**Project kick-off: 250 W Flex ATX power supply**

Builders of NAS boxes and short 1U servers need an enclosed power supply that an installer can screw in and plug up quickly. We plan 200,000 a year. Price decides most of these orders, so treat it as a cheap product.

**Output.** 250 W continuous. 12 V at 15 A, 5 V at 10 A, 3.3 V at 5 A, -12 V at 0.4 A and standby 5 V at 1.5 A, though not all at once. Positive rails within 5%. The host starts and stops it by the PS_ON wire. Fixed harness: 24-pin main, 4-pin CPU, one peripheral and two SATA plugs. A tug on it must not reach the joints.

**Input.** 100 to 240 V, 50/60 Hz, by a C14 inlet. It must meet the harmonic and conducted-noise limits, ride through 16 ms without mains, and reach 80% efficiency at full load on 230 V.

**Fit.**
- Body 81.5 wide, 40.5 high, 150 mm long. The inlet may stand 5 mm out at the rear.
- Rear screws 6-32, from the lower left corner seen from outside: (4.9, 4.25), (4.9, 36.25), (76, 4).
- Some trays hold the inner end by two M3 screws from below, 58 apart and 5 from the end. Others have a 1.2 mm sheet lip on the top face, 66.5 from the left, ending 5 short of the inner end, with 3 mm free above the body.
- Mass 1 kg at most.

**Environment and safety.** Continuous duty in host air of 35 °C. The exhaust may be 25 K warmer at any mains voltage. Creepage of 6.4 mm from mains to outputs; 2.5 mm, or solid insulation, from mains to earthed metal. A 12 mm test finger must reach nothing live.

**Means.** We have board lines, a press shop, machining and test bays. Moulders, die casters, extruders, film converters, winders, painters and cable houses supply us.

---

Sizes are in mm. x runs right from the lower left corner seen from the rear panel, y inward, z up.

**What the brief turns into**

1. **Heat and air.** I plan on 83% efficiency at 230 V: 250 / 0.83 = 301 W in, so about 50 W of heat. At low line I expect about 59 W. With 2.5 l/s of air the rise is 50 / (1.15 × 1005 × 0.0025) = 17 K, and 20 K at low line.

2. **Ride-through.** The output stage draws about 285 W from its storage capacitor, so 16 ms takes 4.6 J.

**From mains to 12 V**

3. **A boost stage holds a 385 V bus.** A plain rectifier is cheaper, but draws its current in peaks that break the harmonic limit. At 100 V it also gives only a 141 V bus; falling to 100 V, it would need 2 × 4.6 / (141² - 100²) = 930 µF. At 385 V, falling to 283 V, 180 µF stores 0.5 × 180e-6 × (385² - 283²) = 6.1 J, or 21 ms. One 25 × 25 can holds that.

4. **A single-ended forward converter follows.** A two-switch forward would load each switch with the bus voltage only, but one switch then needs a floating drive. I put two 900 V MOSFETs in parallel on one reference. The transformer has 64 primary, 80 reset and 7 output turns. The reset winding limits the duty to 1 / (1 + 80/64) = 44%, and the drain stands at 385 × (1 + 64/80) = 693 V. At 283 V the 12 V winding still averages 283 × 7/64 × 0.44 = 13.6 V, enough for the rail and its diode. 3.3 V is stepped down from 12 V, and a small flyback feeds standby.

5. **The two primary controllers stand on an upright card**, 28 × 30, which keeps them off the crowded board.

**A 40 mm fan in a 40.5 mm case**

6. **The fan breaks through both sheets.** Two 0.8 sheets leave 38.9 inside, so a 40 fan does not fit between them. A 30 fan would, but it has (30/40)² = 56% of the face, and its corners miss the host's screws. The 40 fan's holes lie on a 32 square, just where two rear screws come in. I notch pan and cover and let the frame lie in the notches, 0.25 below the outer faces. The threaded collars for those two screws are 4.3 across and enter the fan's 4.4 holes, if its hole and pitch tolerances, still to be agreed, fit that 0.1 of play; two fan screws hold its other side.

7. **Air enters at the far end and leaves by the fan.** The harness wall has 42 holes of 5 × 5 (1,040 mm²) and the cover 20 slots of 16 × 3 (920 mm²). Together they pass 2.5 l/s at 1.3 m/s. A tray may cover the slots; the wall alone then works at 2.4 m/s.

**The case**

8. **Two bent shells of 0.8 galvanised steel.** The chassis is a pan with end walls and skirts only 10.4 high; the cover is a U with the tall sides. Tall sides on the chassis would bar the earth screw, which goes in from the right. The two shells hold about 39,000 mm² × 0.8 × 7.85e-6 = 0.25 kg; 1.0 sheet would add 0.06 kg.

9. **Four countersunk M3 screws close it**, in collars 1.6 deep. The left front one cannot sit at the corner, where the fan is. An ear from the fan wall runs past the fan, steps in under the cover and takes the screw at y = 28.

10. **A tongue folded back from the harness end takes the tray's lip.** Its gap is 1.4 for a 1.2 lip, and it stands 2.2 above the pan.

**Keeping 385 V off the earthed steel**

11. **The board hangs from the pan** on four clinched standoffs, 4.2 clear of the steel. That leaves 33.1 for parts down to the cover. The capacitor's terminals end 1.8 from the pan, less than the 2.5 required, so a folded polycarbonate liner of 0.4 lies between.

12. **A second film lies inside the cover.** The primary heat sink is live and ends 3.1 from the cover. That is enough as an air gap, but a pressed cover could close it.

**Two sinks in the air stream**

13. **The power devices sit on aluminium, not on the case.** A 50 × 50 patch of the 0.8 steel has 0.05 / (50 × 0.0008 × 0.05) = 25 K/W along it, hopeless for 16 W.
 - Primary sink: 5 + 1.5 + 4 + 2 × 3 = 16.5 W. A finned roof spreads above the devices and chokes, so the fins take no board area. I estimate 91 °C.
 - Secondary sink: 4 + 2 × 6 = 16 W. A comb of seven fins faces the right wall. I estimate up to 96 °C.

**Mains in, harness out**

14. **The inlet stands upright.** Its body then takes 20 of the wall's width and not 27.5, which leaves room for an 11.5 wide strip of board beside it.

15. **Earth has its own M4 screw and nut** on a tab beside the inlet. The tab steps in 3.2, so that the 3.1 head clears the cover by 0.2.

16. **The 36 wires leave through a slit nylon bushing** in an open notch, which the cover shuts. A tie behind the bushing carries a tug to the wall, whatever the bushing's grip.

**How each piece is made at 200,000 a year**

- Chassis and cover: progressive dies. At 40 strokes a minute the chassis takes 200,000 / 40 / 60 = 83 h a year. Collars, embosses and notches come with the stroke, but everything must share one thickness and, but for the tongue's 0.7, one 0.8 inside radius. The chassis's end walls carry it through the die and go up on a brake.
- Heat sinks: 6063 extrusions, sawn, drilled and tapped. Fins are 1.1 thick with R0.4 corners.
- Liner, cover film and labels: cut on steel-rule dies; the liner is folded warm.
- Bushing: moulded in nylon, with draft.
- Boards: FR4 1.6, reflowed and wave soldered.
- Bought: fan with sleeved leads, inlet, semiconductors, wound parts, capacitors, plugs, standoffs, screws and ties.

**Order of assembly**

1. Press the standoffs into the chassis.
2. Press the solder pins into the sinks; screw on the devices with paste.
3. Fill and solder the board, with card, sinks, harness and inner leads.
4. Screw on the earth lug; snap in the inlet; screw in the fan.
5. Lay in the liner and screw down the board; join the leads to the inlet and plug in the fan.
6. Seat the bushing and tie the harness behind it.
7. Fit the cover with its film, and four screws.
8. Burn in, test the insulation, label, and fold the harness.

**Check against the brief**

- Body 81.5 × 40.5 × 150: met over the steel. Labels add 0.1 below and above, and the bushing stands 1.5 out with the harness. The inlet stands 3 out of 5 allowed, the tongue 2.2 of 3.
- Rear screws, inner M3 screws and lip: met. The rear collars are at (4.9, 4.25), (4.9, 36.25) and (76, 4), the inner ones 58 apart and 5 from the end; the tongue, at 66.5, overlaps the lip by 5. The right rear screw may reach 10 inward before it meets the earth tab.
- Input 100 to 240 V: the 10 A inlet carries 309 / 100 = 3.1 A; the range is to be tested.
- Continuous duty at 35 °C: not shown; the secondary sink is estimated only 9 K under shutdown.
- 250 W and rail currents: to be tested. I rate the rails at 17, 12, 6, 0.5 and 2 A.
- Rails within 5%: to be tested. One loop weighs 12 V and 5 V together, so uneven loads are the hard case.
- Five plugs: met. Start and stop by PS_ON: wired, to be tested.
- Harmonics and noise: to be tested; there are two common-mode chokes.
- Ride-through 16 ms: 21 ms by calculation, and 17.8 ms with the lowest capacitor at the ripple's trough; to be tested. A capacitor 20% low would give 17 ms from a steady bus, but at 50 Hz the bus swings 285 / (4π × 50 × 144e-6 × 385) = 8 V either way. From the ripple's trough at 377 V, such a capacitor lasts only 0.5 × 144e-6 × (377² - 283²) / 285 = 15.7 ms. So I buy it at most 10% low, at a higher price; the swing is then 7 V: 0.5 × 162e-6 × (378² - 283²) / 285 = 17.8 ms.
- Efficiency 80%: 83% estimated, to be tested.
- Exhaust 25 K: 17 to 20 K estimated, to be tested.
- Creepage 6.4: the copper layout is to keep 7.5, and 6.5 by way of a transformer core; to be measured on the boards. The fan's leads pass about 2 from the live sink and rely on their sleeves. A lead's ordinary insulation isn't enough between mains and an output: if it failed, it could put mains on the outputs. So each lead has a sleeve of reinforced insulation, 0.4 thick, all the way from the fan's frame to its plug on the board. The sleeves are fit for 105 °C, as the leads end about 3 from the secondary sink, which shuts down only there.
- Mains to earthed metal: the liner covers the places under 2.5; the copper's distance to the earthed board screws is to be measured.
- Test finger: met by size; the widest open hole is 9.6, under the tongue. To be confirmed with the finger.
- Harness tug: to be tested.
- Mass 1 kg: about 0.8 kg estimated, to be weighed.
- Cost: not costed.

**Weak spots still open**

- The standoffs at the harness end sit 5 from the pan's edge, the right one of them only 4.7 from the slit beside the tongue, and the left front one 5.5 from the fan's notch, where 5.8 is advised, so the pressing needs a trial. If an edge bulges, the standoff and its hole in the board must move away from that edge.
- The secondary sink may run at 96 °C, close to the 105 °C shutdown. If full load in 35 °C air brings it hotter, it needs rectifiers with less loss.
- At 90 V the inrush thermistor may reach 190 °C, so its neighbours are to keep 2.5 away. It isn't in the model yet; FR4 can't bear that heat, so its height over the board must be worked out.
- One controller's own pins leave 1.9 between copper at bus voltage, where I keep 2.5 elsewhere. They must be coated, or the controller changed.

design.py (build123d, millimetres) builds the pieces and their assembly, and ends with product, the parts list, where each made piece names the folder of its shop programs. Its other words: bodies: what moves as one, the first standing still; joins: how the copies of a body hold; joints: a tree, each at 0 in the pose drawn; flexible: thin and springy; cables: drawn only; order: each copy with the way it comes from, and how far; show: about six seconds of the product at work; part_of: the larger machine; in_place: wound, tied or threaded where it sits; yearly: how many are made in a year; spec: the ratings, loads, sizes and flows of such a product; tools: tool points with their payload. Part 1 of 2:

FILE: design.py
"""Flex ATX power supply, 250 W. It lies on its cover: the pan is on top, and the parts hang from the board under it."""
from math import copysign, sqrt

from build123d import *


# Case: x across, y from the fan wall to the harness wall
WIDTH, LENGTH, HEIGHT = 81.5, 150, 40.5
SHEET, BEND_R, PLAY = 0.8, 0.8, 0.1
KNEE = SHEET + BEND_R  # from an outer face to the start of its bend
INSET = SHEET + PLAY  # from an outer face to what lies just inside it
SEAM, KEY_W, KEY_H = 30, 9, 4.3
EAR_L, EAR_TOP, TOE_Y = 7.5, 37, 3
CASE_SCREW_Y, CASE_SCREW_Z = 4.8, 19.5
SIDE_EAR_Z, SIDE_EAR_W, SIDE_EAR_STEP, SIDE_SCREW_Y, SIDE_EAR_END = 8, 21.5, 21.3, 28, 32  # the fan wall's left ear runs past the fan, and steps in under the cover
CASE_SCREWS = [(WIDTH, CASE_SCREW_Y), (WIDTH, LENGTH - CASE_SCREW_Y), (0, LENGTH - CASE_SCREW_Y), (0, SIDE_SCREW_Y)]
CASE_HEAD, FAN_HEAD, SINK_DEPTH = 5.5, 6.1, 0.55  # countersinks
M3, M4, UNC6, FAN_THREAD, COLLAR_H = 3, 4, 3.5, 4.8, 0.8  # 6-32 UNC
PAN_HEADS, NUTS, CLEAR_M3, CLEAR_M4 = {M3: (5.6, 2.4), M4: (8, 3.1)}, {M3: (5.5, 2.4), M4: (7, 3.2)}, 3.4, 4.3  # ISO 7045, ISO 4032
HOOK_X, HOOK_W, HOOK_L, HOOK_GAP, HOOK_WINDOW = 66.5, 8, 10, 1.4, 12.4
EMBOSSES, EMBOSS_H = [(43.5, 81.5, 8, 3.5), (60, 116.5, 4.5, 21.5)], 0.8  # x, y and the sizes of the flat top
SLOT_X, SLOT_Y, SLOT_L, SLOT_W, SLOT_PITCH, SLOT_ROWS = 70.5, 90.5, 16, 3, (5, 18.5), (4, 8, 8)
REAR_MOUNTS = [(WIDTH / 2 + side * 29, 145) for side in (-1, 1)]
VENT, VENT_PITCH, VENT_GRID, VENT_Z = 5, 6, (12, 6), 19.5  # in the harness wall
EXIT_X, EXIT_Z, EXIT_D = 29, 12, 19

# Fan 40, plain holes on a 32 square; the host's screws and their collars enter the left two
FAN, FAN_DEPTH, FAN_PITCH, FAN_HOLE, FAN_BORE, FAN_HUB = 40, 20, 32, 4.4, 38, 21
FAN_X, FAN_Z = INSET + FAN / 2, HEIGHT / 2
NOTCH_X, NOTCH_Y, LIP, LIP_Y, WALL_TOP = 41.3, 22, 2, 1.7, 39.9
GRILLE_D, CELL, WEB = 37, 7, 0.8
FAN_LEAD_D, SLEEVE_T = 1.1, 0.4  # the leads pass the live heat sink: each has a sleeve of reinforced insulation
FAN_SCREWS = [(FAN_X + FAN_PITCH / 2, FAN_Z + side * FAN_PITCH / 2) for side in (-1, 1)]
HOST_SCREWS = [(x - FAN_PITCH, z) for x, z in FAN_SCREWS] + [(76, 4)]  # Flex ATX rear panel

# IEC 60320 C14 inlet
INLET_X, INLET_Z, INLET_CUT, INLET_FLANGE, INLET_DEPTH = 66, 23.2, (20, 27.5), (24, 30, 3), 16  # the flange clears a 6-32 washer head
INLET_PINS = {"L": (2, -7, 12), "N": (2, 7, 12), "PE": (-2, 0, 15)}  # x, z, length; seen from outside with earth on top, live is on the left
RECESS, INLET_TAB = (16.3, 24.25, 17), 5.5
EARTH_Y, EARTH_Z, EARTH_W, EARTH_STEP, EARTH_END, STAR_T, LUG_T = 19.3, 7, 9, 3.2, 23.1, 0.5, 0.8  # the earth lead has its own screw and nut, in a tab of the front ear
EARTH_SEAT = Plane((WIDTH - INSET - SHEET - EARTH_STEP, EARTH_Y, EARTH_Z), x_dir=(0, 0, -1), z_dir=(-1, 0, 0))

# Board, in the case's x and y
STANDOFFS = [(WIDTH / 2 + side * 33.75, y) for y in (27.5, 145) for side in (-1, 1)]
STANDOFF_D, STANDOFF_L = 4.2, 5
BOARD_T, TALLEST, LEAD_OUT = 1.6, 30, 1.2
BOARD_OUTLINE = [(3, 22.5), (43, 22.5), (43, 3), (54.5, 3), (54.5, 23.5), (78.5, 23.5), (78.5, 148.9), (3, 148.9)]
BOARD = Pos(0, 0, HEIGHT - STANDOFF_L) * Rot(180, 0, 0)
LINER_T, LINER_GAP, LINER_START, PRIMARY_END, LINER_END, LINER_TOP = 0.4, 1.8, 23.5, 98, 141, HEIGHT - SHEET - EMBOSS_H
COVER_LINER = (73, 58)
CARD_W, CARD_H, HEADER_UP = 28, TALLEST, 4
CORES, CORE_LIFT = {"T1": (28.5, 11.5, 28), "T2": (16.5, 5, 15)}, 2  # ferrite conducts: the bobbins hold it off the board, and away from the pins
BULK_D, BULK_H, BULK_TERMINAL = 25, 25, 4
TAB_T, TAB_Z, BRIDGE_T = 2.7, 16, 3.5
PLAIN_T, WASHER_T = 0.5, 0.8
TO220 = [(-2.54, -TAB_T), (0, -6.5), (2.54, -TAB_T)]  # the middle lead is formed outward for creepage

# Heat sinks: extrusions with their fins along the air's way, on two solder pins each
SINK_L, SINK_WEB, SINK_LIFT, FIN_T, FIN_R = {"HS1": 54, "HS2": 37}, 4.5, 4, 1.1, 0.4
ROOF_Z, ROOF_T, ROOF_FINS, ROOF_PITCH = 20.5, 2, 11, 3.5  # primary: a finned roof in front of the fan
COMB_FINS, COMB_PITCH, COMB_REACH, SHORT_FINS, SHORT_REACH = 7, 4.2, 18.5, 3, 6  # secondary: a comb that makes a duct with the cover's wall
PIN_D, PIN_KNURL, PIN_DEPTH, PIN_SHOULDER, PIN_TAIL, PIN_HOLE = 2, 2.1, 5, 3, 1.5, 1.9
HS1_X, HS2_X = 30.25, 59.25

# The large parts: x, y, angle, hole and leads. A device's origin is on its back, a sink's in the middle of its web.
LINE_CHOKE = [(5.5, -2.5), (5.5, 2.5), (-5.5, 2.5), (-5.5, -2.5)]
PARTS = {
    "HS1": (HS1_X, 51, 90, PIN_HOLE, [(-20.5, 0), (20.5, 0)]),
    "HS2": (HS2_X, 122.5, 270, PIN_HOLE, [(-15, 0), (15, 0)]),
    "D1": (HS1_X + SINK_WEB / 2, 38, 90, 1.6, [(5.08 * (k - 1.5), -2) for k in range(4)]),
    **{ref: (HS1_X + side * SINK_WEB / 2, y, 180 - 90 * side, 1.3, TO220[::2] if ref == "D2" else TO220)
       for y, pair in ((57.5, ("D2", "Q2")), (69, ("Q1", "Q3"))) for side, ref in zip((-1, 1), pair)},
    **{ref: (HS2_X - SINK_WEB / 2, 111 + 11.5 * k, 270, 1.6, TO220) for k, ref in enumerate(("D3", "D4", "D5"))},
    "L1": (62.5, 34.5, 90, 1.1, LINE_CHOKE),
    "L7": (45.8, 42.5, 90, 1.1, LINE_CHOKE),
    "L2": (15.2, 42.5, 0, 1.2, [(6, 0), (-6, 0)]),
    "L3": (42, 123, 90, 1.9, [(8, -5.5), (8, 5.5), (-8, -5.5), (-8, 5.5), (0, -2.5), (0, 2.5)]),
    "T1": (55.5, 91, 0, 1.6, [(x, y) for y in (11, -11) for x in (-7.5, 0, 7.5)]),
    "T2": (31, 90.75, 0, 0.8, [(x, 6.5) for x in (-6, -2, 2, 6)] + [(-2, -6.5), (6, -6.5)]),
    "C1": (65, 64.5, 270, 2, [(-5, 0), (5, 0)]),
    "J1": (6.4, 66, 90, 1, [(2.54 * (k - 4), 0) for k in range(9)]),
}
# The devices lie on paste. Single ones are screwed into the sink; Q2 and Q3 share a screw and nut with D2 and Q1.
TAPPED, PAIRED = {"HS1": ["D1"], "HS2": ["D3", "D4", "D5"]}, {"HS1": ["Q2", "Q3"], "HS2": []}
WIRE_HOLES = {"L": (52, 6, 1.6), "N": (54.5, 35.1, 1.6), "+12V": (33.2, 141.5, 4.4), "+5V": (17.6, 115, 4.4), "+3V3": (17.6, 123.7, 4.4),
              "GND": (16.2, 141.5, 4.4), "GND2": (24.7, 141.5, 4.4), "+5VSB": (24, 101, 1.6), "-12V": (33.6, 124, 1.6), "PS_ON": (4.9, 102.5, 1.6),
              "PWR_OK": (17.5, 109.2, 1.6)}
FAN_HEADER = (51.5, 144.3)

# Labels, plain: x, y, size, corner radius, angle
LABEL_T = 0.1
LABELS = {"Rating label": (39, 55, (70, 52), 2.5, 0), "Warning label": (19.5, 89, (30, 15), 0.5, 0), "Seal label": (56, 64.5, (20, 10), 0.5, 63)}

# Harness, 18 AWG, folded into a hank behind the case
WIRE_D, WIRE_PITCH, PLUG_PITCH, PLUG_BODY, POST, DRIVE_PITCH, SATA_PITCH, SATA_T = 1.9, 2, 4.2, 10, 3.6, 5.08, 3.81, 8
BUNDLE_D, BUSH_D, BUSH_FLANGE, BUSH_END, BUSH_SLIT, DRAFT = 13.6, 22, 1.4, 1.9, 20, 0.1  # all wires, squeezed by 0.3
ATX24 = "+3V3 +3V3 GND +5V GND +5V GND PWR_OK +5VSB +12V +12V +3V3 +3V3 -12V GND PS_ON GND2 GND2 GND2 - +5V +5V +5V GND".split()
COLOURS = {"+12V": "#e3b505", "+5V": "#c81e2d", "+3V3": "#e2601c", "GND": "black", "GND2": "black", "PS_ON": "#2e8b3d",
           "PWR_OK": "grey", "+5VSB": "#43307a", "-12V": "#1f56b0", "L": "#6b3f22", "N": "#1f56b0", "PE": "#8fb52a", "FAN": "red", "SLEEVE": "white"}
MAIN_PLUG = Plane((27, 218, 34.5), x_dir=(-0.2, -1, 0.2), z_dir=(-1, 0.2, 0)).location
CPU_PLUG = Plane((59, 245, 27), x_dir=(2, -1, 0), z_dir=(1, 2, 1)).location
DRIVE_PLUG = Plane((78, 227, 18), x_dir=(0, 0, 1), z_dir=(-1, 0.3, 0)).location
SATA_PLUGS = [Plane((14, 204, 5), x_dir=(0.6, -1, 0), z_dir=(-1, -0.6, 0)).location,
              Plane((2, 183, 23), x_dir=(0, 0, 1), z_dir=(-1, -0.6, 0)).location]
BAND = Plane((53, 211, 21), x_dir=(0, 0, 1), z_dir=(1, 0.25, 0)).location
MAIN_WAY = [(29, 152, 12), (31, 170, 10), (40, 193, 8), (56, 205, 8), (79, 211, 8), (90, 210, 19), (82, 210, 33), (66, 211, 36), (52, 211, 34)]
CPU_WAY = [(25, 152, 15), (23, 168, 19), (28, 181, 26), (37, 193, 29), (54, 203, 24), (70, 212, 20), (83, 223, 20), (89, 231, 28), (84, 239, 36),
           (72, 241, 39), (59, 238, 35), (55, 237, 27)]
DRIVE_WAY = [(24, 152, 9), (13, 168, 16), (11, 180, 27), (16, 190, 31), (28, 201, 29), (50, 211, 25), (68, 216, 16), (84, 218, 14), (89, 223, 17)]
SATA_WAY = [(33, 152, 7), (35, 170, 16), (41, 185, 22), (57, 201, 17), (75, 207, 14), (92, 214, 13), (98, 224, 16), (90, 235, 11), (68, 231, 4),
            (52, 219, 8), (38, 218, 20), (27, 213, 12)]
SATA_HOP = [(6, 199, 5), (2, 201, 13), (9, 209, 24), (17, 203, 31), (11, 190, 26)]

LOW = (Align.CENTER, Align.CENTER, Align.MIN)
CORNER = (Align.MIN,) * 3


def on_board(ref):
    x, y, angle = PARTS[ref][:3]
    return BOARD * Pos(x, -y, BOARD_T) * Rot(0, 0, angle)


def bent(points, thickness=SHEET, radius=BEND_R):
    """The section of a bent sheet whose outer face runs clockwise through the points."""
    centres = Wire.make_polygon(points, close=False).offset_2d(radius + thickness, Kind.INTERSECTION, Side.RIGHT, closed=False)
    with BuildSketch() as section:
        add(Face(centres.offset_2d(radius + thickness, side=Side.LEFT)))
        add(Face(centres.offset_2d(radius, side=Side.LEFT)), mode=Mode.SUBTRACT)
    return section.sketch


def joggled_tab(plane, width, start, step, angle, end):
    """A tab whose middle runs along the plane's x, and steps aside toward its y."""
    radius = BEND_R + SHEET / 2
    with BuildLine() as middle:
        root = Line((0, 0), (start, 0))
        knee = JernArc(root @ 1, root % 1, radius, angle)
        slant = PolarLine(knee @ 1, step - 2 * (knee @ 1).Y, angle, length_mode=LengthMode.VERTICAL)
        knee = JernArc(slant @ 1, slant % 1, radius, -angle)
        Line(knee @ 1, (end, step))
    with BuildPart() as tab:
        with BuildSketch(plane):
            add([Face(middle.wire().offset_2d(SHEET / 2, side=side)) for side in (Side.LEFT, Side.RIGHT)])
        extrude(amount=width / 2, both=True)
    return tab.part


def between(x, y, z, mode=Mode.ADD):
    """A block between two values on each axis."""
    with Locations((min(x), min(y), min(z))):
        Box(abs(x[1] - x[0]), abs(y[1] - y[0]), abs(z[1] - z[0]), align=CORNER, mode=mode)


def collars(planes, thread):
    """Extruded, tapped holes; each plane lies on the outer face and looks inward."""
    with Locations(*planes):
        Cylinder((thread + SHEET) / 2, SHEET + COLLAR_H, align=LOW)
        Cylinder(thread / 2, SHEET + COLLAR_H, align=LOW, mode=Mode.SUBTRACT)


def countersinks(planes, head):
    with Locations(*planes):
        Cone(head / 2, head / 2 - SINK_DEPTH, SINK_DEPTH, align=LOW, mode=Mode.SUBTRACT)
        Cylinder(head / 2 - SINK_DEPTH, SHEET, align=LOW, mode=Mode.SUBTRACT)


def front(x, z):
    return Plane((x, 0, z), x_dir=(1, 0, 0), z_dir=(0, 1, 0))


def side_wall(x, y, depth=0):
    inward = -1 if x else 1
    return Plane((x + inward * depth, y, CASE_SCREW_Z), x_dir=(0, 1, 0), z_dir=(inward, 0, 0))


def grille():
    """A honeycomb inside the fan's circle; the cells on its diagonals run on to the rim."""
    with BuildSketch() as cells:
        for row, count in zip(range(-3, 4), (3, 4, 5, 6, 5, 4, 3)):
            places = [Vector(k - (count - 1) / 2, row * sqrt(3) / 2) * CELL for k in range(count)]
            if abs(row) in (1, 2):
                places += [p + Vector(copysign(sqrt(3), p.X), copysign(1, row)) * 1.5 for p in (places[0], places[-1])]
            with Locations(*places):
                RegularPolygon((CELL - WEB) / 2, 6, major_radius=False, rotation=30)
        Circle(GRILLE_D / 2, mode=Mode.INTERSECT)
        fillet(cells.vertices(), SHEET / 2)
    return cells.sketch


def vents():
    """A grid of square holes, left out by the hook and in a band that carries the bushing's pull to the pan."""
    grid = [(WIDTH / 2 + x, VENT_Z + z) for x, _ in row(VENT_GRID[0], VENT_PITCH) for z, _ in row(VENT_GRID[1], VENT_PITCH)]
    by_hook = lambda x, z: abs(x - HOOK_X) < HOOK_W / 2 + VENT and z > HEIGHT - HOOK_WINDOW - VENT / 2
    return [(x, z) for x, z in grid if abs(x - EXIT_X) > (BUSH_D + VENT) / 2 and not by_hook(x, z)]


def make_chassis():
    top, wall_l, wall_r = HEIGHT - KNEE, INSET + KNEE, WIDTH - INSET - KNEE
    with BuildPart() as chassis:
        # pan and skirts
        with BuildSketch(Plane.XZ):
            add(bent([(0, SEAM + PLAY), (0, HEIGHT), (WIDTH, HEIGHT), (WIDTH, SEAM + PLAY)]))
        extrude(amount=-LENGTH)
        for y in (0, LENGTH - KNEE):
            between((0, WIDTH), (y, y + KNEE), (top, HEIGHT), Mode.SUBTRACT)
        with BuildSketch(Plane.YZ):
            with Locations((LENGTH / 2, SEAM)):
                RectangleRounded(KEY_W + 4 * PLAY, 2 * (KEY_H + 2 * PLAY), 2.7)
        extrude(amount=WIDTH, mode=Mode.SUBTRACT)
        # end walls
        with BuildSketch(Plane.YZ.offset(wall_l)):
            add(bent([(0, INSET), (0, HEIGHT), (LENGTH, HEIGHT), (LENGTH, INSET)]))
        extrude(amount=wall_r - wall_l)
        between((LIP, NOTCH_X), (0, NOTCH_Y), (top, HEIGHT), Mode.SUBTRACT)
        between((0, LIP), (0, LIP_Y), (SEAM, HEIGHT), Mode.SUBTRACT)
        between((0, NOTCH_X - SHEET), (0, SHEET), (0, WALL_TOP))
        # screw ears; the front one has a toe that keys into the cover
        with BuildSketch(Plane.XY.offset(KNEE + PLAY)):
            add(bent([(WIDTH - INSET, EAR_L), (WIDTH - INSET, 0), (wall_r - 1, 0)]))
            add(bent([(INSET, LENGTH - EAR_L), (INSET, LENGTH), (WIDTH - INSET, LENGTH), (WIDTH - INSET, LENGTH - EAR_L)]))
        extrude(amount=EAR_TOP - KNEE - PLAY)
        between((WIDTH - INSET - SHEET, WIDTH - INSET), (TOE_Y, EAR_L), (0, EAR_TOP))
        # the left ear, which ties the fan wall to the cover, and the tab for the earth screw
        ear_z = SIDE_EAR_Z + SIDE_EAR_W / 2
        between((0, KNEE), (0, SHEET), (SIDE_EAR_Z - 1, SEAM + 1), Mode.SUBTRACT)
        with BuildSketch(Plane.XY.offset(SIDE_EAR_Z)):
            add(bent([(KNEE + 0.2, 0), (0, 0), (0, FAN_DEPTH)]))
        extrude(amount=SIDE_EAR_W)
        add(joggled_tab(Plane((SHEET / 2, KNEE, ear_z), x_dir=(0, 1, 0), z_dir=(0, 0, -1)), SIDE_EAR_W,
                        SIDE_EAR_STEP - KNEE, INSET, 35, SIDE_EAR_END - KNEE))
        add(joggled_tab(Plane((WIDTH - INSET - SHEET / 2, TOE_Y, EARTH_Z), x_dir=(0, 1, 0)), EARTH_W, 5.5, EARTH_STEP, 45, EARTH_END - TOE_Y))
        with Locations(EARTH_SEAT):
            Hole(CLEAR_M4 / 2, SHEET)
        # a window by the inlet, and the hook, lanced from the harness wall and folded back over the pan
        between((HOOK_X - 2.4, HOOK_X + 2.4), (0, 4), (top, HEIGHT), Mode.SUBTRACT)
        with BuildSketch(Plane.XZ.offset(-LENGTH)):
            with Locations((HOOK_X, HEIGHT)):
                RectangleRounded(HOOK_W + 2 * SHEET, 2 * HOOK_WINDOW, 4)
        extrude(amount=KNEE, mode=Mode.SUBTRACT)
        between((HOOK_X, wall_r), (LENGTH - KNEE, LENGTH), (top - SHEET, HEIGHT), Mode.SUBTRACT)  # the bend ends at the hook
        between((HOOK_X + HOOK_W / 2 + SHEET, WIDTH - KNEE), (LENGTH - KNEE, LENGTH), (HEIGHT - SHEET, HEIGHT))  # the pan runs out flat behind the standoff
        with BuildSketch(Plane.YZ.offset(HOOK_X - HOOK_W / 2)):
            with Locations((LENGTH - HOOK_L, HEIGHT + HOOK_GAP / 2)):
                SlotOverall(2 * HOOK_L, HOOK_GAP + 2 * SHEET)
                SlotOverall(2 * (HOOK_L - SHEET), HOOK_GAP, mode=Mode.SUBTRACT)
                Rectangle(2 * HOOK_L, HOOK_L, align=(Align.MIN, Align.CENTER), mode=Mode.INTERSECT)
        extrude(amount=HOOK_W)
        fillet(chassis.edges().filter_by(Axis.Z).group_by(Axis.Z)[-1], 3.2)
        # fan wall
        with BuildSketch(Plane.XZ):
            with Locations((FAN_X, FAN_Z)):
                add(grille())
            with Locations((INLET_X, INLET_Z)):
                RectangleRounded(*INLET_CUT, 1)
            with Locations((INLET_X, 3.3)):
                Circle(1.4)
        extrude(amount=-SHEET, mode=Mode.SUBTRACT)
        collars([front(*at) for at in HOST_SCREWS], UNC6)
        countersinks([front(*at) for at in FAN_SCREWS], FAN_HEAD)
        collars([side_wall(*at, INSET) for at in CASE_SCREWS], M3)
        # harness wall
        with BuildSketch(Plane.XZ.offset(-LENGTH)):
            with Locations(*vents()):
                RectangleRounded(VENT, VENT, 0.5)
            with Locations((EXIT_X, 0)):
                SlotCenterToCenter(2 * EXIT_Z, EXIT_D, rotation=90)
        extrude(amount=SHEET, mode=Mode.SUBTRACT)
        # embosses that back up the liner, and the standoffs' holes
        for x, y, *size in EMBOSSES:
            for depth, mode in ((SHEET, Mode.ADD), (0, Mode.SUBTRACT)):
                with BuildSketch(Plane.XY.offset(HEIGHT - depth - EMBOSS_H)):
                    with Locations((x, y)):
                        RectangleRounded(*size, 1)
                extrude(amount=EMBOSS_H, taper=-45, mode=mode)
        with Locations(*[(x, y, HEIGHT) for x, y in STANDOFFS]):
            Hole(STANDOFF_D / 2, SHEET)
    return chassis.part

def make_cover():
    edge = SEAM - PLAY
    with BuildPart() as cover:
        with BuildSketch(Plane.XZ):
            add(bent([(WIDTH, HEIGHT), (WIDTH, 0), (0, 0), (0, HEIGHT)]))
        extrude(amount=-LENGTH)
        # the skirts' edge, with a key in the middle and eased ends
        with BuildSketch(Plane.YZ) as skirt:
            Rectangle(LENGTH, edge - 0.6, align=Align.MIN)
            fillet(skirt.vertices().group_by(Axis.Y)[-1].sort_by(Axis.X)[0], 2.5)
            with Locations((LENGTH / 2, edge - 1)):
                Rectangle(LENGTH - 2 * EAR_L, 2)
                RectangleRounded(KEY_W, 2 * (SEAM + KEY_H - edge + 1), 2.5)
            with Locations((LENGTH / 2, edge)), GridLocations(KEY_W + 1.8, 0, 2, 1):
                SlotOverall(3.6, 1.8, rotation=90, mode=Mode.SUBTRACT)
        extrude(amount=WIDTH, mode=Mode.INTERSECT)
        # notches for the left ear, the fan and the right ear's toe
        between((0, SHEET), (0, SIDE_EAR_STEP + 2.3), (SIDE_EAR_Z - 2 * PLAY, HEIGHT), Mode.SUBTRACT)
        between((LIP, NOTCH_X), (0, NOTCH_Y), (0, SHEET), Mode.SUBTRACT)
        between((0, LIP), (0, LIP_Y), (0, HEIGHT), Mode.SUBTRACT)
        between((WIDTH - KNEE - 3 * PLAY, WIDTH), (TOE_Y - 2 * PLAY, EAR_L + 2 * PLAY), (0, KNEE), Mode.SUBTRACT)
        with BuildSketch():
            for column, rows in enumerate(SLOT_ROWS):
                with Locations(*[(SLOT_X - k * SLOT_PITCH[0], SLOT_Y + column * SLOT_PITCH[1]) for k in range(rows)]):
                    SlotOverall(SLOT_L, SLOT_W, rotation=90)
        extrude(amount=SHEET, mode=Mode.SUBTRACT)
        collars([Plane((x, y, 0)) for x, y in REAR_MOUNTS], M3)
        countersinks([side_wall(*at) for at in CASE_SCREWS], CASE_HEAD)
    return cover.part


def make_liner():
    top = LINER_TOP
    with BuildPart() as liner:
        with BuildSketch(Plane.XZ.offset(-LINER_START)):
            add(bent([(LINER_GAP, INSET), (LINER_GAP, top), (WIDTH - LINER_GAP, top), (WIDTH - LINER_GAP, INSET)], LINER_T, LINER_T))
        extrude(amount=LINER_START - LINER_END)
        between((0, LINER_GAP + 2 * LINER_T), (0, SIDE_EAR_END + 1), (0, top), Mode.SUBTRACT)
        between((WIDTH - LINER_GAP - 2 * LINER_T, WIDTH), (PRIMARY_END, LINER_END), (0, top), Mode.SUBTRACT)
        between((NOTCH_X, INLET_X - 10.5), (2, LINER_END), (top - LINER_T, top))
        between((12, WIDTH - 12), (LINER_END, LENGTH - 2), (top - LINER_T, top))
        with BuildSketch(Plane.XY.offset(top)):
            with Locations(*STANDOFFS[:2]):
                Circle(STANDOFF_D / 2 + 0.3)
        extrude(amount=-LINER_T, mode=Mode.SUBTRACT)
    return liner.part


def make_cover_liner():  # it keeps a pressed cover off the live heat sink and the bulk capacitor
    with BuildPart() as liner:
        with BuildSketch():
            RectangleRounded(*COVER_LINER, 2)
        extrude(amount=LINER_T)
    return liner.part


def make_board():
    with BuildPart() as board:
        with BuildSketch() as outline:
            Polygon(*[(x, -y) for x, y in reversed(BOARD_OUTLINE)], align=None)
            fillet(outline.vertices(), 1)
            for x, y, angle, hole, leads in PARTS.values():
                with Locations(Pos(x, -y) * Rot(0, 0, angle)), Locations(*leads):
                    Circle(hole / 2, mode=Mode.SUBTRACT)
            for x, y, hole in [*WIRE_HOLES.values(), *[(x, y, 3.2) for x, y in STANDOFFS]]:
                with Locations((x, -y)):
                    Circle(hole / 2, mode=Mode.SUBTRACT)
        extrude(amount=BOARD_T)
    return board.part


def make_control_card():
    with BuildPart() as card:
        Box(CARD_W, CARD_H, BOARD_T, align=(Align.CENTER, Align.MIN, Align.MIN))
        with Locations(*[(x, HEADER_UP, BOARD_T) for x, _ in PARTS["J1"][4]]):
            Hole(PARTS["J1"][3] / 2)
    return card.part


def sink_holes(ref, devices):
    """Where the devices' screws meet the sink, along it."""
    return [(on_board(ref).inverse() * on_board(device)).position.X for device in devices[ref]]


def roof_section():
    with BuildSketch() as section:
        with Locations((0, SINK_LIFT)):
            Rectangle(SINK_WEB, ROOF_Z - SINK_LIFT, align=LOW[1:])
        with Locations((0, ROOF_Z)):
            Rectangle((ROOF_FINS - 1) * ROOF_PITCH + FIN_T, ROOF_T, align=LOW[1:])
            with GridLocations(ROOF_PITCH, 0, ROOF_FINS, 1):
                Rectangle(FIN_T, TALLEST - ROOF_Z, align=LOW[1:])
        fillet(section.vertices(), FIN_R)
    return section.sketch


def comb_section():
    """The screws end in the gap between its third and fourth fins; the short fins stand over the rectifiers."""
    levels = [TAB_Z + (k - 2.5) * COMB_PITCH for k in range(COMB_FINS)]
    with BuildSketch() as section:
        with Locations((0, SINK_LIFT)):
            Rectangle(SINK_WEB, levels[-1] + FIN_T / 2 - SINK_LIFT, align=LOW[1:])
        with Locations(*[(SINK_WEB / 2, z) for z in levels]):
            Rectangle(COMB_REACH, FIN_T, align=(Align.MIN, Align.CENTER))
        with Locations(*[(-SINK_WEB / 2, z) for z in levels[-SHORT_FINS:]]):
            Rectangle(SHORT_REACH, FIN_T, align=(Align.MAX, Align.CENTER))
        fillet(section.vertices(), FIN_R)
    return section.sketch


def make_heat_sink(ref, section):
    with BuildPart() as sink:
        with BuildSketch(Plane.YZ):
            add(section)
        extrude(amount=SINK_L[ref] / 2, both=True)
        for devices, d in ((TAPPED, M3), (PAIRED, CLEAR_M3)):
            for x in sink_holes(ref, devices):
                with Locations(front(x, TAB_Z)):
                    Cylinder(d / 2, SINK_WEB + 2 * FIN_R, mode=Mode.SUBTRACT)
        with Locations(*[(x, y, SINK_LIFT) for x, y in PARTS[ref][4]]):
            Cylinder(PIN_D / 2, PIN_DEPTH + 1, align=LOW, mode=Mode.SUBTRACT)
    return sink.part


def make_sink_pin():
    with BuildPart() as pin:
        Cylinder(PIN_SHOULDER / 2, SINK_LIFT, align=LOW)
        Cylinder(PIN_KNURL / 2, SINK_LIFT + PIN_DEPTH, align=LOW)
        Cylinder(PIN_TAIL / 2, BOARD_T + LEAD_OUT, align=(Align.CENTER, Align.CENTER, Align.MAX))
    return pin.part


def leads(ref, up_to, below=BOARD_T + LEAD_OUT):
    hole, places = PARTS[ref][3:]
    with Locations(*[(x, y, -below) for x, y in places]):
        Cylinder(hole / 2 - 0.1, up_to + below, align=LOW)


def make_to220(ref):
    with BuildPart() as device:
        between((-5.1, 5.1), (-TAB_T, 0), (3.5, TAB_Z + 3.3))
        between((-5.1, 5.1), (-4.7, 0), (3.5, TAB_Z - 3.3))
        with Locations(front(0, TAB_Z)):
            Hole(1.6)
        leads(ref, 2.5)
        for x, y in PARTS[ref][4]:
            between((x - 0.45, x + 0.45), (y - 0.3, 0.3 - TAB_T), (2, 2.6))
            between((x - 0.45, x + 0.45), (-0.3 - TAB_T, 0.3 - TAB_T), (2, 4))
    return device.part


def make_bridge():
    with BuildPart() as bridge:
        between((-11, 11), (-BRIDGE_T, 0), (1.5, TAB_Z + 4))
        with Locations(front(0, TAB_Z)):
            Hole(1.7)
        leads("D1", 2)
    return bridge.part


def make_transformer(ref, coil_d):
    """Two taped E cores upright round a taped coil, on a bobbin with two rows of pins."""
    core = CORES[ref]
    with BuildPart() as transformer:
        Box(0.8 * core[0], 2 * PARTS[ref][4][0][1] + 4, CORE_LIFT + 1, align=LOW)
        with Locations((0, 0, CORE_LIFT)):
            Box(*core, align=LOW)
        with Locations((0, 0, CORE_LIFT + core[2] / 2)):
            Cylinder(coil_d / 2, 0.65 * core[2])
        leads(ref, 1)
    return transformer.part


def make_choke(ref, outer, bore, width, flat=False):
    """A wound ring, upright or flat on a pin base."""
    with BuildPart() as choke:
        with BuildSketch(Plane.XY.offset(width / 2 + 1) if flat else Plane.XZ.shift_origin((0, 0, outer / 2 + 1))):
            Circle(outer / 2)
            Circle(bore / 2, mode=Mode.SUBTRACT)
        extrude(amount=width / 2, both=True)
        fillet(choke.edges().filter_by(GeomType.CIRCLE), (outer - bore) / 5)
        Box(0.8 * outer, width, 2, align=LOW)
        leads(ref, 1)
    return choke.part


def make_bulk_capacitor():
    with BuildPart() as can:
        Cylinder(BULK_D / 2, BULK_H, align=LOW)
        fillet(can.edges().filter_by(GeomType.CIRCLE), 1)
        leads("C1", 1, BULK_TERMINAL)
    return can.part


def make_header():
    with BuildPart() as header:
        Box(9 * 2.54, 2.5, 2.5, align=LOW)
        leads("J1", HEADER_UP)
        with Locations(*[front(x, HEADER_UP) for x, _ in PARTS["J1"][4]]), Locations((0, 0, -0.4)):
            Cylinder(0.41, 4, align=LOW)
    return header.part


def make_fan_frame():
    with BuildPart() as frame:
        with BuildSketch(Plane.XY, Plane.XY.offset(FAN_DEPTH - 2.5)):
            RectangleRounded(FAN, FAN, (FAN - FAN_PITCH) / 2)
        extrude(amount=2.5)
        with BuildSketch():
            Circle(FAN / 2 + 1)
            for angle in (45, -45):
                SlotCenterToCenter(FAN_PITCH * sqrt(2), 7.4, rotation=angle)
            Rectangle(FAN, FAN, mode=Mode.INTERSECT)
        extrude(amount=FAN_DEPTH)
        Cylinder(FAN_BORE / 2, FAN_DEPTH, align=LOW, mode=Mode.SUBTRACT)
        with GridLocations(FAN_PITCH, FAN_PITCH, 2, 2):
            Hole(FAN_HOLE / 2)
        between((-FAN / 2, -17.6), (10, 13), (0, FAN_DEPTH), Mode.SUBTRACT)  # the leads' channel
        between((-FAN / 2, -14), (8, 13), (0, 1.4), Mode.SUBTRACT)
        with Locations((0, 0, 0.5)):  # struts, motor plate and stator
            for angle in (30, 120):
                Box(FAN_BORE + 1, 2, 1.5, rotation=(0, 0, angle), align=LOW)
            Cylinder(FAN_HUB / 2, 1.5, align=LOW)
            Cylinder(FAN_HUB / 2 - 1.5, 16, align=LOW)
        with Locations((0, 0, 16.5)):
            Hole(1.53, 13)
    return frame.part


def make_impeller():
    with BuildPart() as blade:
        for z, turn in ((4, 0), (10.5, 24), (17, 42)):
            with BuildSketch(Plane.XY.offset(z).rotated((0, 0, turn))):
                with Locations((FAN_HUB / 2 - 0.7, 0)):
                    Rectangle((FAN_BORE - FAN_HUB) / 2, 1.2, align=(Align.MIN, Align.CENTER))
        loft()
    with BuildPart() as impeller:
        with BuildSketch(Plane.XZ):
            rim = FAN_HUB / 2
            Polygon((0, 4), (1.5, 4), (1.5, 16.6), (rim - 1.2, 16.6), (rim - 1.2, 2.5), (rim, 2.5), (rim, 17.5), (rim - 1, 18.5), (0, 18.5), align=None)
        revolve()
        with PolarLocations(0, 5):
            add(blade.part)
    return impeller.part


def make_fan_plate():
    with BuildPart() as plate:
        Cylinder(FAN_HUB / 2 - 0.5, 0.2, align=LOW)
    return plate.part


def make_inlet():
    (width, height), flange = INLET_CUT, INLET_FLANGE[2]
    with BuildPart() as inlet:
        with BuildSketch(Plane.XZ):
            RectangleRounded(*INLET_FLANGE[:2], 1.5)
        extrude(amount=flange)
        fillet(inlet.faces().sort_by(Axis.Y)[0].edges(), 0.8)
        with BuildSketch(Plane.XZ):
            RectangleRounded(width - 2 * PLAY, height - 2 * PLAY, 1)
        extrude(amount=-INLET_DEPTH)
        with BuildSketch(Plane.YZ):  # barbs behind the wall
            for side in (-1, 1):
                Polygon((SHEET + 0.05, 0), (SHEET + 0.05, side * (height / 2 + 0.5)), (7, side * (height / 2 - 0.2)), align=None)
        extrude(amount=3, both=True)
        with BuildSketch(Plane.XZ.offset(flange)) as recess:
            Rectangle(*RECESS[:2])
            keyed = recess.vertices().group_by(Axis.X)
            fillet(keyed[1], 2)
            chamfer(recess.vertices().group_by(Axis.X)[0], 4.5)
        extrude(amount=-RECESS[2], mode=Mode.SUBTRACT)
        for x, z, length in INLET_PINS.values():
            add(Pos(x, 0, z) * make_inlet_pin(length), mode=Mode.SUBTRACT)
    return inlet.part


def make_inlet_pin(length):
    floor = RECESS[2] - INLET_FLANGE[2]
    with BuildPart() as pin:
        between((-2, 2), (floor - length, INLET_DEPTH), (-1, 1))
        chamfer(pin.faces().sort_by(Axis.Y)[0].edges(), 0.6)
        between((-2, 2), (INLET_DEPTH, INLET_DEPTH + INLET_TAB), (-0.4, 0.4))
    return pin.part


def make_countersunk_screw(thread, head, length):
    """Cross recess; the head is undercut for thin sheet."""
    with BuildPart() as screw:
        with BuildSketch(Plane.XZ):
            Polygon((0, 0), (head / 2, 0), (head / 2 - 0.7, 0.7), (0, 0.7), align=None)
            Polygon((0, 0), (thread / 2, 0), (thread / 2, length - 0.4), (thread / 2 - 0.4, length), (0, length), align=None)
        revolve()
        with BuildSketch(Plane.XZ, Plane.YZ):
            Polygon((-1.6, 0), (1.6, 0), (0.4, 1.6), (-0.4, 1.6), align=None)
        extrude(amount=0.35, both=True, mode=Mode.SUBTRACT)
    return screw.part


def make_pan_screw(length, thread=M3):
    head, height = PAN_HEADS[thread]
    with BuildPart() as screw:
        Cylinder(head / 2, height, align=LOW)
        fillet(screw.edges().sort_by(Axis.Z)[-1], height / 2)
        Cylinder(thread / 2, length, align=(Align.CENTER, Align.CENTER, Align.MAX))
        with Locations((0, 0, height)), PolarLocations(0, 2, angular_range=180):
            Box(thread, 0.7, 2.8, mode=Mode.SUBTRACT)
    return screw.part


def make_nut(thread=M3):
    flats, height = NUTS[thread]
    with BuildPart() as nut:
        with BuildSketch():
            RegularPolygon(flats / 2, 6, major_radius=False)
        extrude(amount=height)
        Hole(thread / 2)
    return nut.part


def make_ring(outer, bore, height):
    with BuildPart() as ring:
        Cylinder(outer / 2, height, align=LOW)
        Hole(bore / 2)
    return ring.part


def make_earth_lug():
    with BuildPart() as lug:
        add(make_ring(8, CLEAR_M4, LUG_T))
        between((-7, -2.5), (-1.5, 1.5), (0, LUG_T))
        with Locations(Plane.YZ.offset(-11)), Locations((0, 1.8)):
            Cylinder(1.7, 5, align=LOW)
    return lug.part


def make_bushing():
    """A slit ring with a groove for the harness wall. It is sprung open over the wires; the wall's notch holds it shut, so that it grips them."""
    bore, seat, rim, groove, end = BUNDLE_D / 2, EXIT_D / 2 - PLAY, BUSH_D / 2, BUSH_END - BUSH_FLANGE, BUSH_END
    with BuildPart() as bushing:
        with BuildSketch(Plane.XZ.rotated((0, 0, BUSH_SLIT / 2))) as section:
            Polygon((bore, -end), (rim, DRAFT - end), (rim, -groove - DRAFT / 2), (seat, -groove), (seat, groove), (rim, groove + DRAFT / 2),
                    (rim, end - DRAFT), (bore + DRAFT, end), align=None)
            fillet(section.vertices().group_by(Axis.X)[2], 0.3)
        revolve(revolution_arc=360 - BUSH_SLIT)
    return bushing.part


def make_label(name):
    size, radius = LABELS[name][2:4]
    with BuildPart() as label:
        with BuildSketch():
            RectangleRounded(*size, radius)
        extrude(amount=LABEL_T)
    return label.part


def row(count, pitch, y=0):
    return [((k - (count - 1) / 2) * pitch, y) for k in range(count)]


def two_rows(columns):
    return row(columns, PLUG_PITCH, -PLUG_PITCH / 2) + row(columns, PLUG_PITCH, PLUG_PITCH / 2)


def make_board_plug(columns):
    """Mini-Fit Jr: two rows at 4.2 mm with a latch, keyed by square and chamfered posts; the wires enter at z = 0."""
    with BuildSketch() as keyed:
        Rectangle(POST, POST)
        chamfer(keyed.vertices().group_by(Axis.Y)[0], 0.9)
    with BuildPart() as plug:
        Box(columns * PLUG_PITCH + 1.2, 9.6, PLUG_BODY, align=LOW)
        with BuildSketch(Plane.XY.offset(PLUG_BODY)):
            for k, at in enumerate(two_rows(columns)):
                with Locations(at):
                    add(keyed.sketch) if (k % columns % 4 in (1, 2)) == (k < columns) else Rectangle(POST, POST)
                    Rectangle(2.2, 2.2, mode=Mode.SUBTRACT)
        extrude(amount=9.6)
        with Locations(*two_rows(columns)):
            Box(3, 3, 4, align=LOW, mode=Mode.SUBTRACT)
        with BuildSketch(Plane.YZ):
            Polygon((4.8, 7), (7, 7), (8, 1), (9.2, 1), (8.2, 8), (8.2, 16), (7, 18), (5.6, 16), (7, 16), (7, 9), (4.8, 9), align=None)
        extrude(amount=1 + columns / 3, both=True)
    return plug.part


def make_drive_plug():
    with BuildPart() as plug:
        Box(21, 6, 24, align=LOW)
        chamfer(plug.edges().filter_by(Axis.Z).group_by(Axis.Y)[-1], 1.5)
        Box(23, 8, 10, align=LOW)
        with Locations(*row(4, DRIVE_PITCH)):
            Cylinder(1.6, 4, align=LOW, mode=Mode.SUBTRACT)
            with Locations((0, 0, 24)):
                Hole(1.3, 12)
    return plug.part


def make_sata_plug():
    """Insulation displacement: the wires pass through its back."""
    with BuildPart() as plug:
        between((-12, 12), (-4, 7), (0, SATA_T))
        fillet(plug.edges().filter_by(Axis.Y), 1.5)
        between((-11.5, 11.5), (7, 13), (2, SATA_T - 2))
        between((-9.8, 9.8), (8, 13), (3.3, 4.7), Mode.SUBTRACT)
        between((8.6, 9.8), (8, 13), (3.3, 5.6), Mode.SUBTRACT)
        with Locations(*row(5, SATA_PITCH)):
            Hole(WIRE_D / 2 + 0.05)
    return plug.part


def make_tie(bore):
    with BuildPart() as tie:
        add(make_ring(bore + 2, bore, 2.5))
        between((bore / 2, bore / 2 + 4.5), (-2.3, 2.3), (-1, 3.5))
    return tie.part


def make_rubber_band():
    with BuildPart() as band:
        with BuildSketch():
            SlotOverall(42, 27)
            SlotOverall(40, 25, mode=Mode.SUBTRACT)
        extrude(amount=1.5, both=True)
    return band.part


def cable(rail, stations, d=WIRE_D):
    return {"d": d, "finish": f"{COLOURS[rail]} plastic", "through": [["case", list(s.position), list(s.z_axis.direction)] for s in stations]}


def toward(point, direction):
    return Plane(point, z_dir=direction).location


def along(way):
    curve, count = Spline(*way), len(way) - 1
    return [curve.location_at(k / count, frame_method=FrameMethod.CORRECTED) for k in range(1, count + 1)]


def harness():
    """Each wire rises from its hole in the board, takes its place in the bushing, and follows its loom to a plug."""
    pack = sorted((Vector(i + j / 2, j * sqrt(3) / 2) * WIRE_PITCH for i in range(-3, 4) for j in range(-3, 4)), key=lambda p: round(p.length, 3))
    entry = lambda plug, at: [plug * Pos(*at, -3), plug * Pos(*at, 4)]
    sata = list(zip(("+12V", "GND2", "+5V", "GND", "+3V3"), row(5, SATA_PITCH)))  # 3.3 V at the key
    looms = [(MAIN_WAY, [(rail, entry(MAIN_PLUG, at)) for rail, at in zip(ATX24, two_rows(12)) if rail != "-"]),
             (CPU_WAY, [(rail, entry(CPU_PLUG, at)) for rail, at in zip(("GND2", "GND2", "+12V", "+12V"), two_rows(2))]),
             (DRIVE_WAY, [(rail, entry(DRIVE_PLUG, at)) for rail, at in zip(("+12V", "GND", "GND2", "+5V"), row(4, DRIVE_PITCH))]),
             (SATA_WAY, [(rail, entry(SATA_PLUGS[0], at)) for rail, at in sata])]
    taken = []
    cables = [cable(rail, [SATA_PLUGS[0] * Pos(*at, 4), *[s * Pos(place) for s in along(SATA_HOP)], *entry(SATA_PLUGS[1], at)])
              for place, (rail, at) in zip(pack, sata)]
    for way, wires in looms:
        for place, (rail, end) in zip(pack, wires):
            x, y, _ = WIRE_HOLES[rail]
            hole, lane, gate = BOARD * Pos(x, -y), pack[taken.count(rail)], pack[len(taken)]
            start = [hole * Pos(lane * 0.6), hole * Pos(lane.X, lane.Y, min(19, LENGTH - y)), *[front(EXIT_X, EXIT_Z).offset(y).location * Pos(gate) for y in (LENGTH - 5, LENGTH + 3)]]
            cables.append(cable(rail, start + [s * Pos(place * -1.1) for s in along(way)] + end))
            taken.append(rail)
    return cables

def inner_wires():
    tab = {name: front(INLET_X + x, INLET_Z + z).offset(INLET_DEPTH + INLET_TAB).location for name, (x, z, _) in INLET_PINS.items()}
    into = lambda x, y, z=0: [BOARD * Pos(x, -y, up) * Rot(180, 0, 0) for up in (z + 9, z)]
    in_fan = [toward((-8, 4.5, 0.6), (-1, 0.6, 0)), toward((-17, 10, 0.6), (-1, 0.6, 0)), Pos(-18.8, 11, 3)]
    sleeved = [[FAN_AT * Pos(-18.2, 10.7 + k * 1.6, FAN_DEPTH), toward((7.7 + k * 2, 36, 2.5), (0, 1, 0)), toward((7.7 + k * 2, 115, 2.5), (0, 1, 0)),
                toward((42, 142 - k * 2, 3), (1, 0.3, 0)), *into(FAN_HEADER[0] + 2.5 * k, FAN_HEADER[1], 7)] for k in range(2)]  # from the fan's frame to the board
    return [cable("L", [tab["L"], toward((63, 25, 14), (-1, 0, 0)), toward((54, 17, 14), (0, -1, 0)), toward((52.5, 9, 16), (-0.2, -1, 1)), *into(*WIRE_HOLES["L"][:2])]),
            cable("N", [tab["N"], toward((62, 24, 30), (-1, 0, 0)), toward((56, 29, 21), (0, 1, -0.5)), *into(*WIRE_HOLES["N"][:2])]),
            cable("PE", [tab["PE"], toward((68, 24, 23), (1, 0.3, 0)), toward((74, 22, 23), (0.6, -1, -0.3)), EARTH * Plane.YZ.offset(-11).location * Pos(0, 1.8)]),
            *[cable(rail, [FAN_AT * Pos(0, k * 1.2) * s for s in in_fan] + sleeved[k], FAN_LEAD_D) for k, rail in enumerate(("FAN", "GND"))],
            *[cable("SLEEVE", way, FAN_LEAD_D + 2 * SLEEVE_T) for way in sleeved]]


FAN_AT = front(FAN_X, FAN_Z).offset(SHEET).location
INLET = Pos(INLET_X, 0, INLET_Z)
SCREW_SEATS = [BOARD * Pos(x, -y, BOARD_T) for x, y in STANDOFFS]
EARTH = EARTH_SEAT.offset(STAR_T).location
CARD = on_board("J1") * Pos(0, 1.25 + BOARD_T) * Rot(90, 0, 0)
EXIT = front(EXIT_X, EXIT_Z).offset(LENGTH - SHEET / 2).location
device_screw = lambda ref, tab: on_board(ref) * Pos(0, -tab, TAB_Z) * Rot(90, 0, 0)
SINGLE_SEATS = [device_screw("D1", BRIDGE_T), *[device_screw(ref, TAB_T) for ref in TAPPED["HS2"]]]
HEAD_SEATS, NUT_SEATS = [[device_screw(ref, TAB_T) for ref in side] for side in (PAIRED["HS1"], ("D2", "Q1"))]
ON_PLAIN, ON_BOTH = Pos(0, 0, PLAIN_T), Pos(0, 0, PLAIN_T + WASHER_T)  # a plain washer lies between each package and what turns on it
label_at = lambda name, z: Pos(*LABELS[name][:2], z) * Rot(0, 0, LABELS[name][4])

if __name__ == "__main__":
    board_screw, pair_screw, tab_screw, nut, washer = make_pan_screw(6), make_pan_screw(16), make_pan_screw(10), make_nut(), make_ring(6.2, 3.1, WASHER_T)
    plain_washer, sink_pin, line_choke = make_ring(6, 3.2, PLAIN_T), make_sink_pin(), make_choke("L1", 18, 6, 9)
    tie, lead_tie, live_pin = make_tie(BUNDLE_D), make_tie(5.6), make_inlet_pin(INLET_PINS["L"][2])
    case_screw, fan_screw = make_countersunk_screw(M3, CASE_HEAD, 4), make_countersunk_screw(FAN_THREAD, FAN_HEAD, 10)
    standoff, transistor, rectifier, sata_plug = make_ring(STANDOFF_D, M3, STANDOFF_L), make_to220("Q1"), make_to220("D3"), make_sata_plug()
    assembly = Compound(children=[
        Location() * make_chassis(),  # Chassis-1
        Location() * make_cover(),  # Cover-1
        *[side_wall(*at).location * case_screw for at in CASE_SCREWS],  # Cover screw
        *[Pos(x, y, HEIGHT - STANDOFF_L) * standoff for x, y in STANDOFFS],  # Standoff
        Location() * make_liner(),  # Liner-1
        Pos(WIDTH / 2, LINER_START + COVER_LINER[1] / 2, SHEET) * make_cover_liner(),  # Cover liner-1
        FAN_AT * make_fan_frame(),  # Fan frame-1
        FAN_AT * Pos(0, 0, 0.3) * make_fan_plate(),  # Fan hub plate-1
        FAN_AT * make_impeller(),  # Fan impeller-1
        *[front(*at).location * fan_screw for at in FAN_SCREWS],  # Fan screw
        INLET * make_inlet(),  # Inlet-1
        *[INLET * Pos(x, 0, z) * live_pin for x, z, _ in (INLET_PINS["L"], INLET_PINS["N"])],  # Inlet pin
        INLET * Pos(INLET_PINS["PE"][0], 0) * make_inlet_pin(INLET_PINS["PE"][2]),  # Inlet earth pin-1
        BOARD * make_board(),  # Main board-1
        *[seat * Pos(0, 0, WASHER_T) * board_screw for seat in SCREW_SEATS],  # Board screw
        EARTH_SEAT.location * make_ring(8, CLEAR_M4, STAR_T),  # Toothed washer-1
        EARTH * make_earth_lug(),  # Earth lug-1
        EARTH * Pos(0, 0, LUG_T) * make_ring(8, CLEAR_M4, PLAIN_T),  # Earth washer-1
        EARTH * Pos(0, 0, LUG_T + PLAIN_T) * make_nut(M4),  # Earth nut-1
        (-EARTH_SEAT).offset(SHEET).location * make_pan_screw(8, M4),  # Earth screw-1
        CARD * make_control_card(),  # Control card-1
        on_board("J1") * make_header(),  # Card header-1
        on_board("HS1") * make_heat_sink("HS1", roof_section()),  # Primary heat sink-1
        on_board("HS2") * make_heat_sink("HS2", comb_section()),  # Secondary heat sink-1
        *[on_board(ref) * Pos(*at) * sink_pin for ref in SINK_L for at in PARTS[ref][4]],  # Sink pin
        on_board("D1") * make_bridge(),  # Bridge rectifier-1
        SINGLE_SEATS[0] * ON_BOTH * tab_screw,  # Bridge screw-1
        on_board("D2") * make_to220("D2"),  # Boost diode-1
        on_board("Q1") * transistor,  # Boost switch-1
        *[on_board(ref) * transistor for ref in ("Q2", "Q3")],  # Main switch
        on_board("D3") * rectifier,  # Rectifier 5V-1
        *[on_board(ref) * rectifier for ref in ("D4", "D5")],  # Rectifier 12V
        *[seat * ON_PLAIN * pair_screw for seat in HEAD_SEATS],  # Transistor screw
        *[seat * ON_BOTH * tab_screw for seat in SINGLE_SEATS[1:]],  # Rectifier screw
        *[seat * plain_washer for seat in NUT_SEATS + SINGLE_SEATS + HEAD_SEATS],  # Plain washer
        *[seat * washer for seat in [seat * ON_PLAIN for seat in NUT_SEATS + SINGLE_SEATS] + SCREW_SEATS],  # Spring washer
        *[seat * ON_BOTH * nut for seat in NUT_SEATS],  # Nut
        *[on_board(ref) * line_choke for ref in ("L1", "L7")],  # Line choke
        on_board("L2") * make_choke("L2", 23, 8, 18, flat=True),  # Boost choke-1
        on_board("L3") * make_choke("L3", 27, 9, 14),  # Output choke-1
        on_board("T1") * make_transformer("T1", 22),  # Main transformer-1
        on_board("T2") * make_transformer("T2", 12),  # Standby transformer-1
        on_board("C1") * make_bulk_capacitor(),  # Bulk capacitor-1
        EXIT * Rot(0, 0, 90) * make_bushing(),  # Bushing-1
        *[at * tie for at in (EXIT * Pos(0, 0, -5.6), along(MAIN_WAY)[4], along(MAIN_WAY)[5])],  # Cable tie
        *[at * lead_tie for at in (along(SATA_WAY)[-1], along(DRIVE_WAY)[5])],  # Lead tie
        BAND * make_rubber_band(),  # Rubber band-1
        MAIN_PLUG * make_board_plug(12),  # Main plug-1
        CPU_PLUG * make_board_plug(2),  # CPU plug-1
        DRIVE_PLUG * make_drive_plug(),  # Drive plug-1
        *[at * sata_plug for at in SATA_PLUGS],  # SATA plug
        label_at("Rating label", -LABEL_T) * make_label("Rating label"),  # Rating label-1
        label_at("Warning label", -LABEL_T) * make_label("Warning label"),  # Warning label-1
        label_at("Seal label", HEIGHT) * make_label("Seal label"),  # Seal label-1
    ])


def bought(name, finish, material, grams, **more):
    return {"bought": name, "finish": finish, "material": material, "grams": grams, **more}


def thread(d, pitch, length):
    return [{"male": True, "d": d, "pitch": pitch, "from": [0, 0, 0.7], "to": [0, 0, length]}]


def put(copies, way, travel):
    return [{"put": [copy], "from": way, "travel": travel} for copy in copies]


def copies(name, count):
    return [f"{name}-{k + 1}" for k in range(count)]


UP, DOWN, LEFT, RIGHT, FRONT = [0, 0, 1], [0, 0, -1], [-1, 0, 0], [1, 0, 0], [0, -1, 0]
STEEL, ALUMINIUM = "galvanised steel DX51D", "aluminium 6063-T6"
FAN_UNIT, INLET_UNIT = "fan 40 x 20 12 V 3 W 14 CFM 150 Pa, holes 4.4, corners R4, each lead in a 0.4 sleeve of reinforced insulation for 105 C", "IEC 60320 C14 inlet, snap-in, 250 V 10 A"
WOUND = [*copies("Line choke", 2), "Boost choke-1", "Output choke-1", "Main transformer-1", "Standby transformer-1", "Bulk capacitor-1"]
ON_SINKS = ["Bridge rectifier-1", "Boost diode-1", "Boost switch-1", *copies("Main switch", 2), "Rectifier 5V-1", *copies("Rectifier 12V", 2)]
PLAIN, WASHERS, PINS = copies("Plain washer", 8), copies("Spring washer", 10), copies("Sink pin", 4)
product = {
    "name": "Flex ATX 1U power supply, 250 W",
    "yearly": 200000,
    "part_of": "1U server",
    "pieces": {
        "Chassis": {"folder": "chassis", "material": STEEL, "finish": "zinc steel"},
        "Cover": {"folder": "cover", "material": STEEL, "finish": "zinc steel"},
        "Liner": {"folder": "liner", "material": "PC V0", "finish": "black plastic", "flexible": True},
        "Cover liner": {"folder": "cover_liner", "material": "PC V0", "finish": "black plastic"},
        "Main board": {"folder": "main_board", "material": "FR4", "finish": "green plastic"},
        "Control card": {"folder": "control_card", "material": "FR4", "finish": "green plastic"},
        "Primary heat sink": {"folder": "primary_sink", "material": ALUMINIUM, "finish": "aluminium"},
        "Secondary heat sink": {"folder": "secondary_sink", "material": ALUMINIUM, "finish": "aluminium"},
        "Bushing": {"folder": "bushing", "material": "PA6 V0", "finish": "black plastic"},
        "Rating label": {"folder": "rating_label", "material": "PET", "finish": "white plastic"},
        "Warning label": {"folder": "warning_label", "material": "PET", "finish": "#f5d000 plastic"},
        "Seal label": {"folder": "seal_label", "material": "PET", "finish": "white plastic"},
        "Cover screw": bought("countersunk screw M3 x 4, undercut head, cross recess", "zinc steel", "steel", 0.3, threads=thread(M3, 0.5, 4)),
        "Fan screw": bought("thread-forming fan screw 4.8 x 10, countersunk, cross recess", "nickel", "steel", 1.2, threads=thread(FAN_THREAD, -1.6, 10)),
        "Standoff": bought("self-clinching standoff M3 x 5, thin-sheet type for 0.63 mm and more", "zinc steel", "steel", 0.3,
                           threads=[{"male": False, "d": M3, "pitch": 0.5, "from": [0, 0, 0], "to": [0, 0, STANDOFF_L]}]),
        "Board screw": {"bought": "ISO7045 M3x6"},
        "Bridge screw": {"bought": "ISO7045 M3x10"},
        "Transistor screw": {"bought": "ISO7045 M3x16"},
        "Rectifier screw": {"bought": "ISO7045 M3x10"},
        "Earth screw": {"bought": "ISO7045 M4x8"},
        "Earth nut": {"bought": "ISO4032 M4"},
        "Nut": {"bought": "ISO4032 M3"},
        "Spring washer": bought("spring lock washer DIN 127 B 3", "zinc steel", "spring steel", 0.1),
        "Plain washer": bought("plain washer ISO 7092, size 3", "zinc steel", "steel", 0.08),
        "Earth washer": bought("plain washer ISO 7092, size 4", "zinc steel", "steel", 0.14),
        "Toothed washer": bought("toothed lock washer DIN 6797 A 4.3", "zinc steel", "spring steel", 0.12),
        "Sink pin": bought("solder pin 1.5 with shoulder and knurled shank 2.1, tinned", "tin", "brass", 0.4),
        "Earth lug": bought("crimp ring terminal M4, 1.5 mm2", "tin", "copper", 0.5),
        "Fan frame": bought(FAN_UNIT, "#2b2c30 plastic", "PBT-GF30 V0", 22),
        "Fan hub plate": bought(FAN_UNIT, "aluminium", "aluminium", 0.2),
        "Fan impeller": bought(FAN_UNIT, "black plastic", "PBT-GF30 V0", 8),
        "Inlet": bought(INLET_UNIT, "#2b2c30 plastic", "PA6 V0", 6),
        "Inlet pin": bought(INLET_UNIT, "nickel", "brass", 1),
        "Inlet earth pin": bought(INLET_UNIT, "nickel", "brass", 1.2),
        "Card header": bought("pin header 1 x 9, 2.54 mm, right angle", "black plastic", "PBT-GF30 V0", 1),
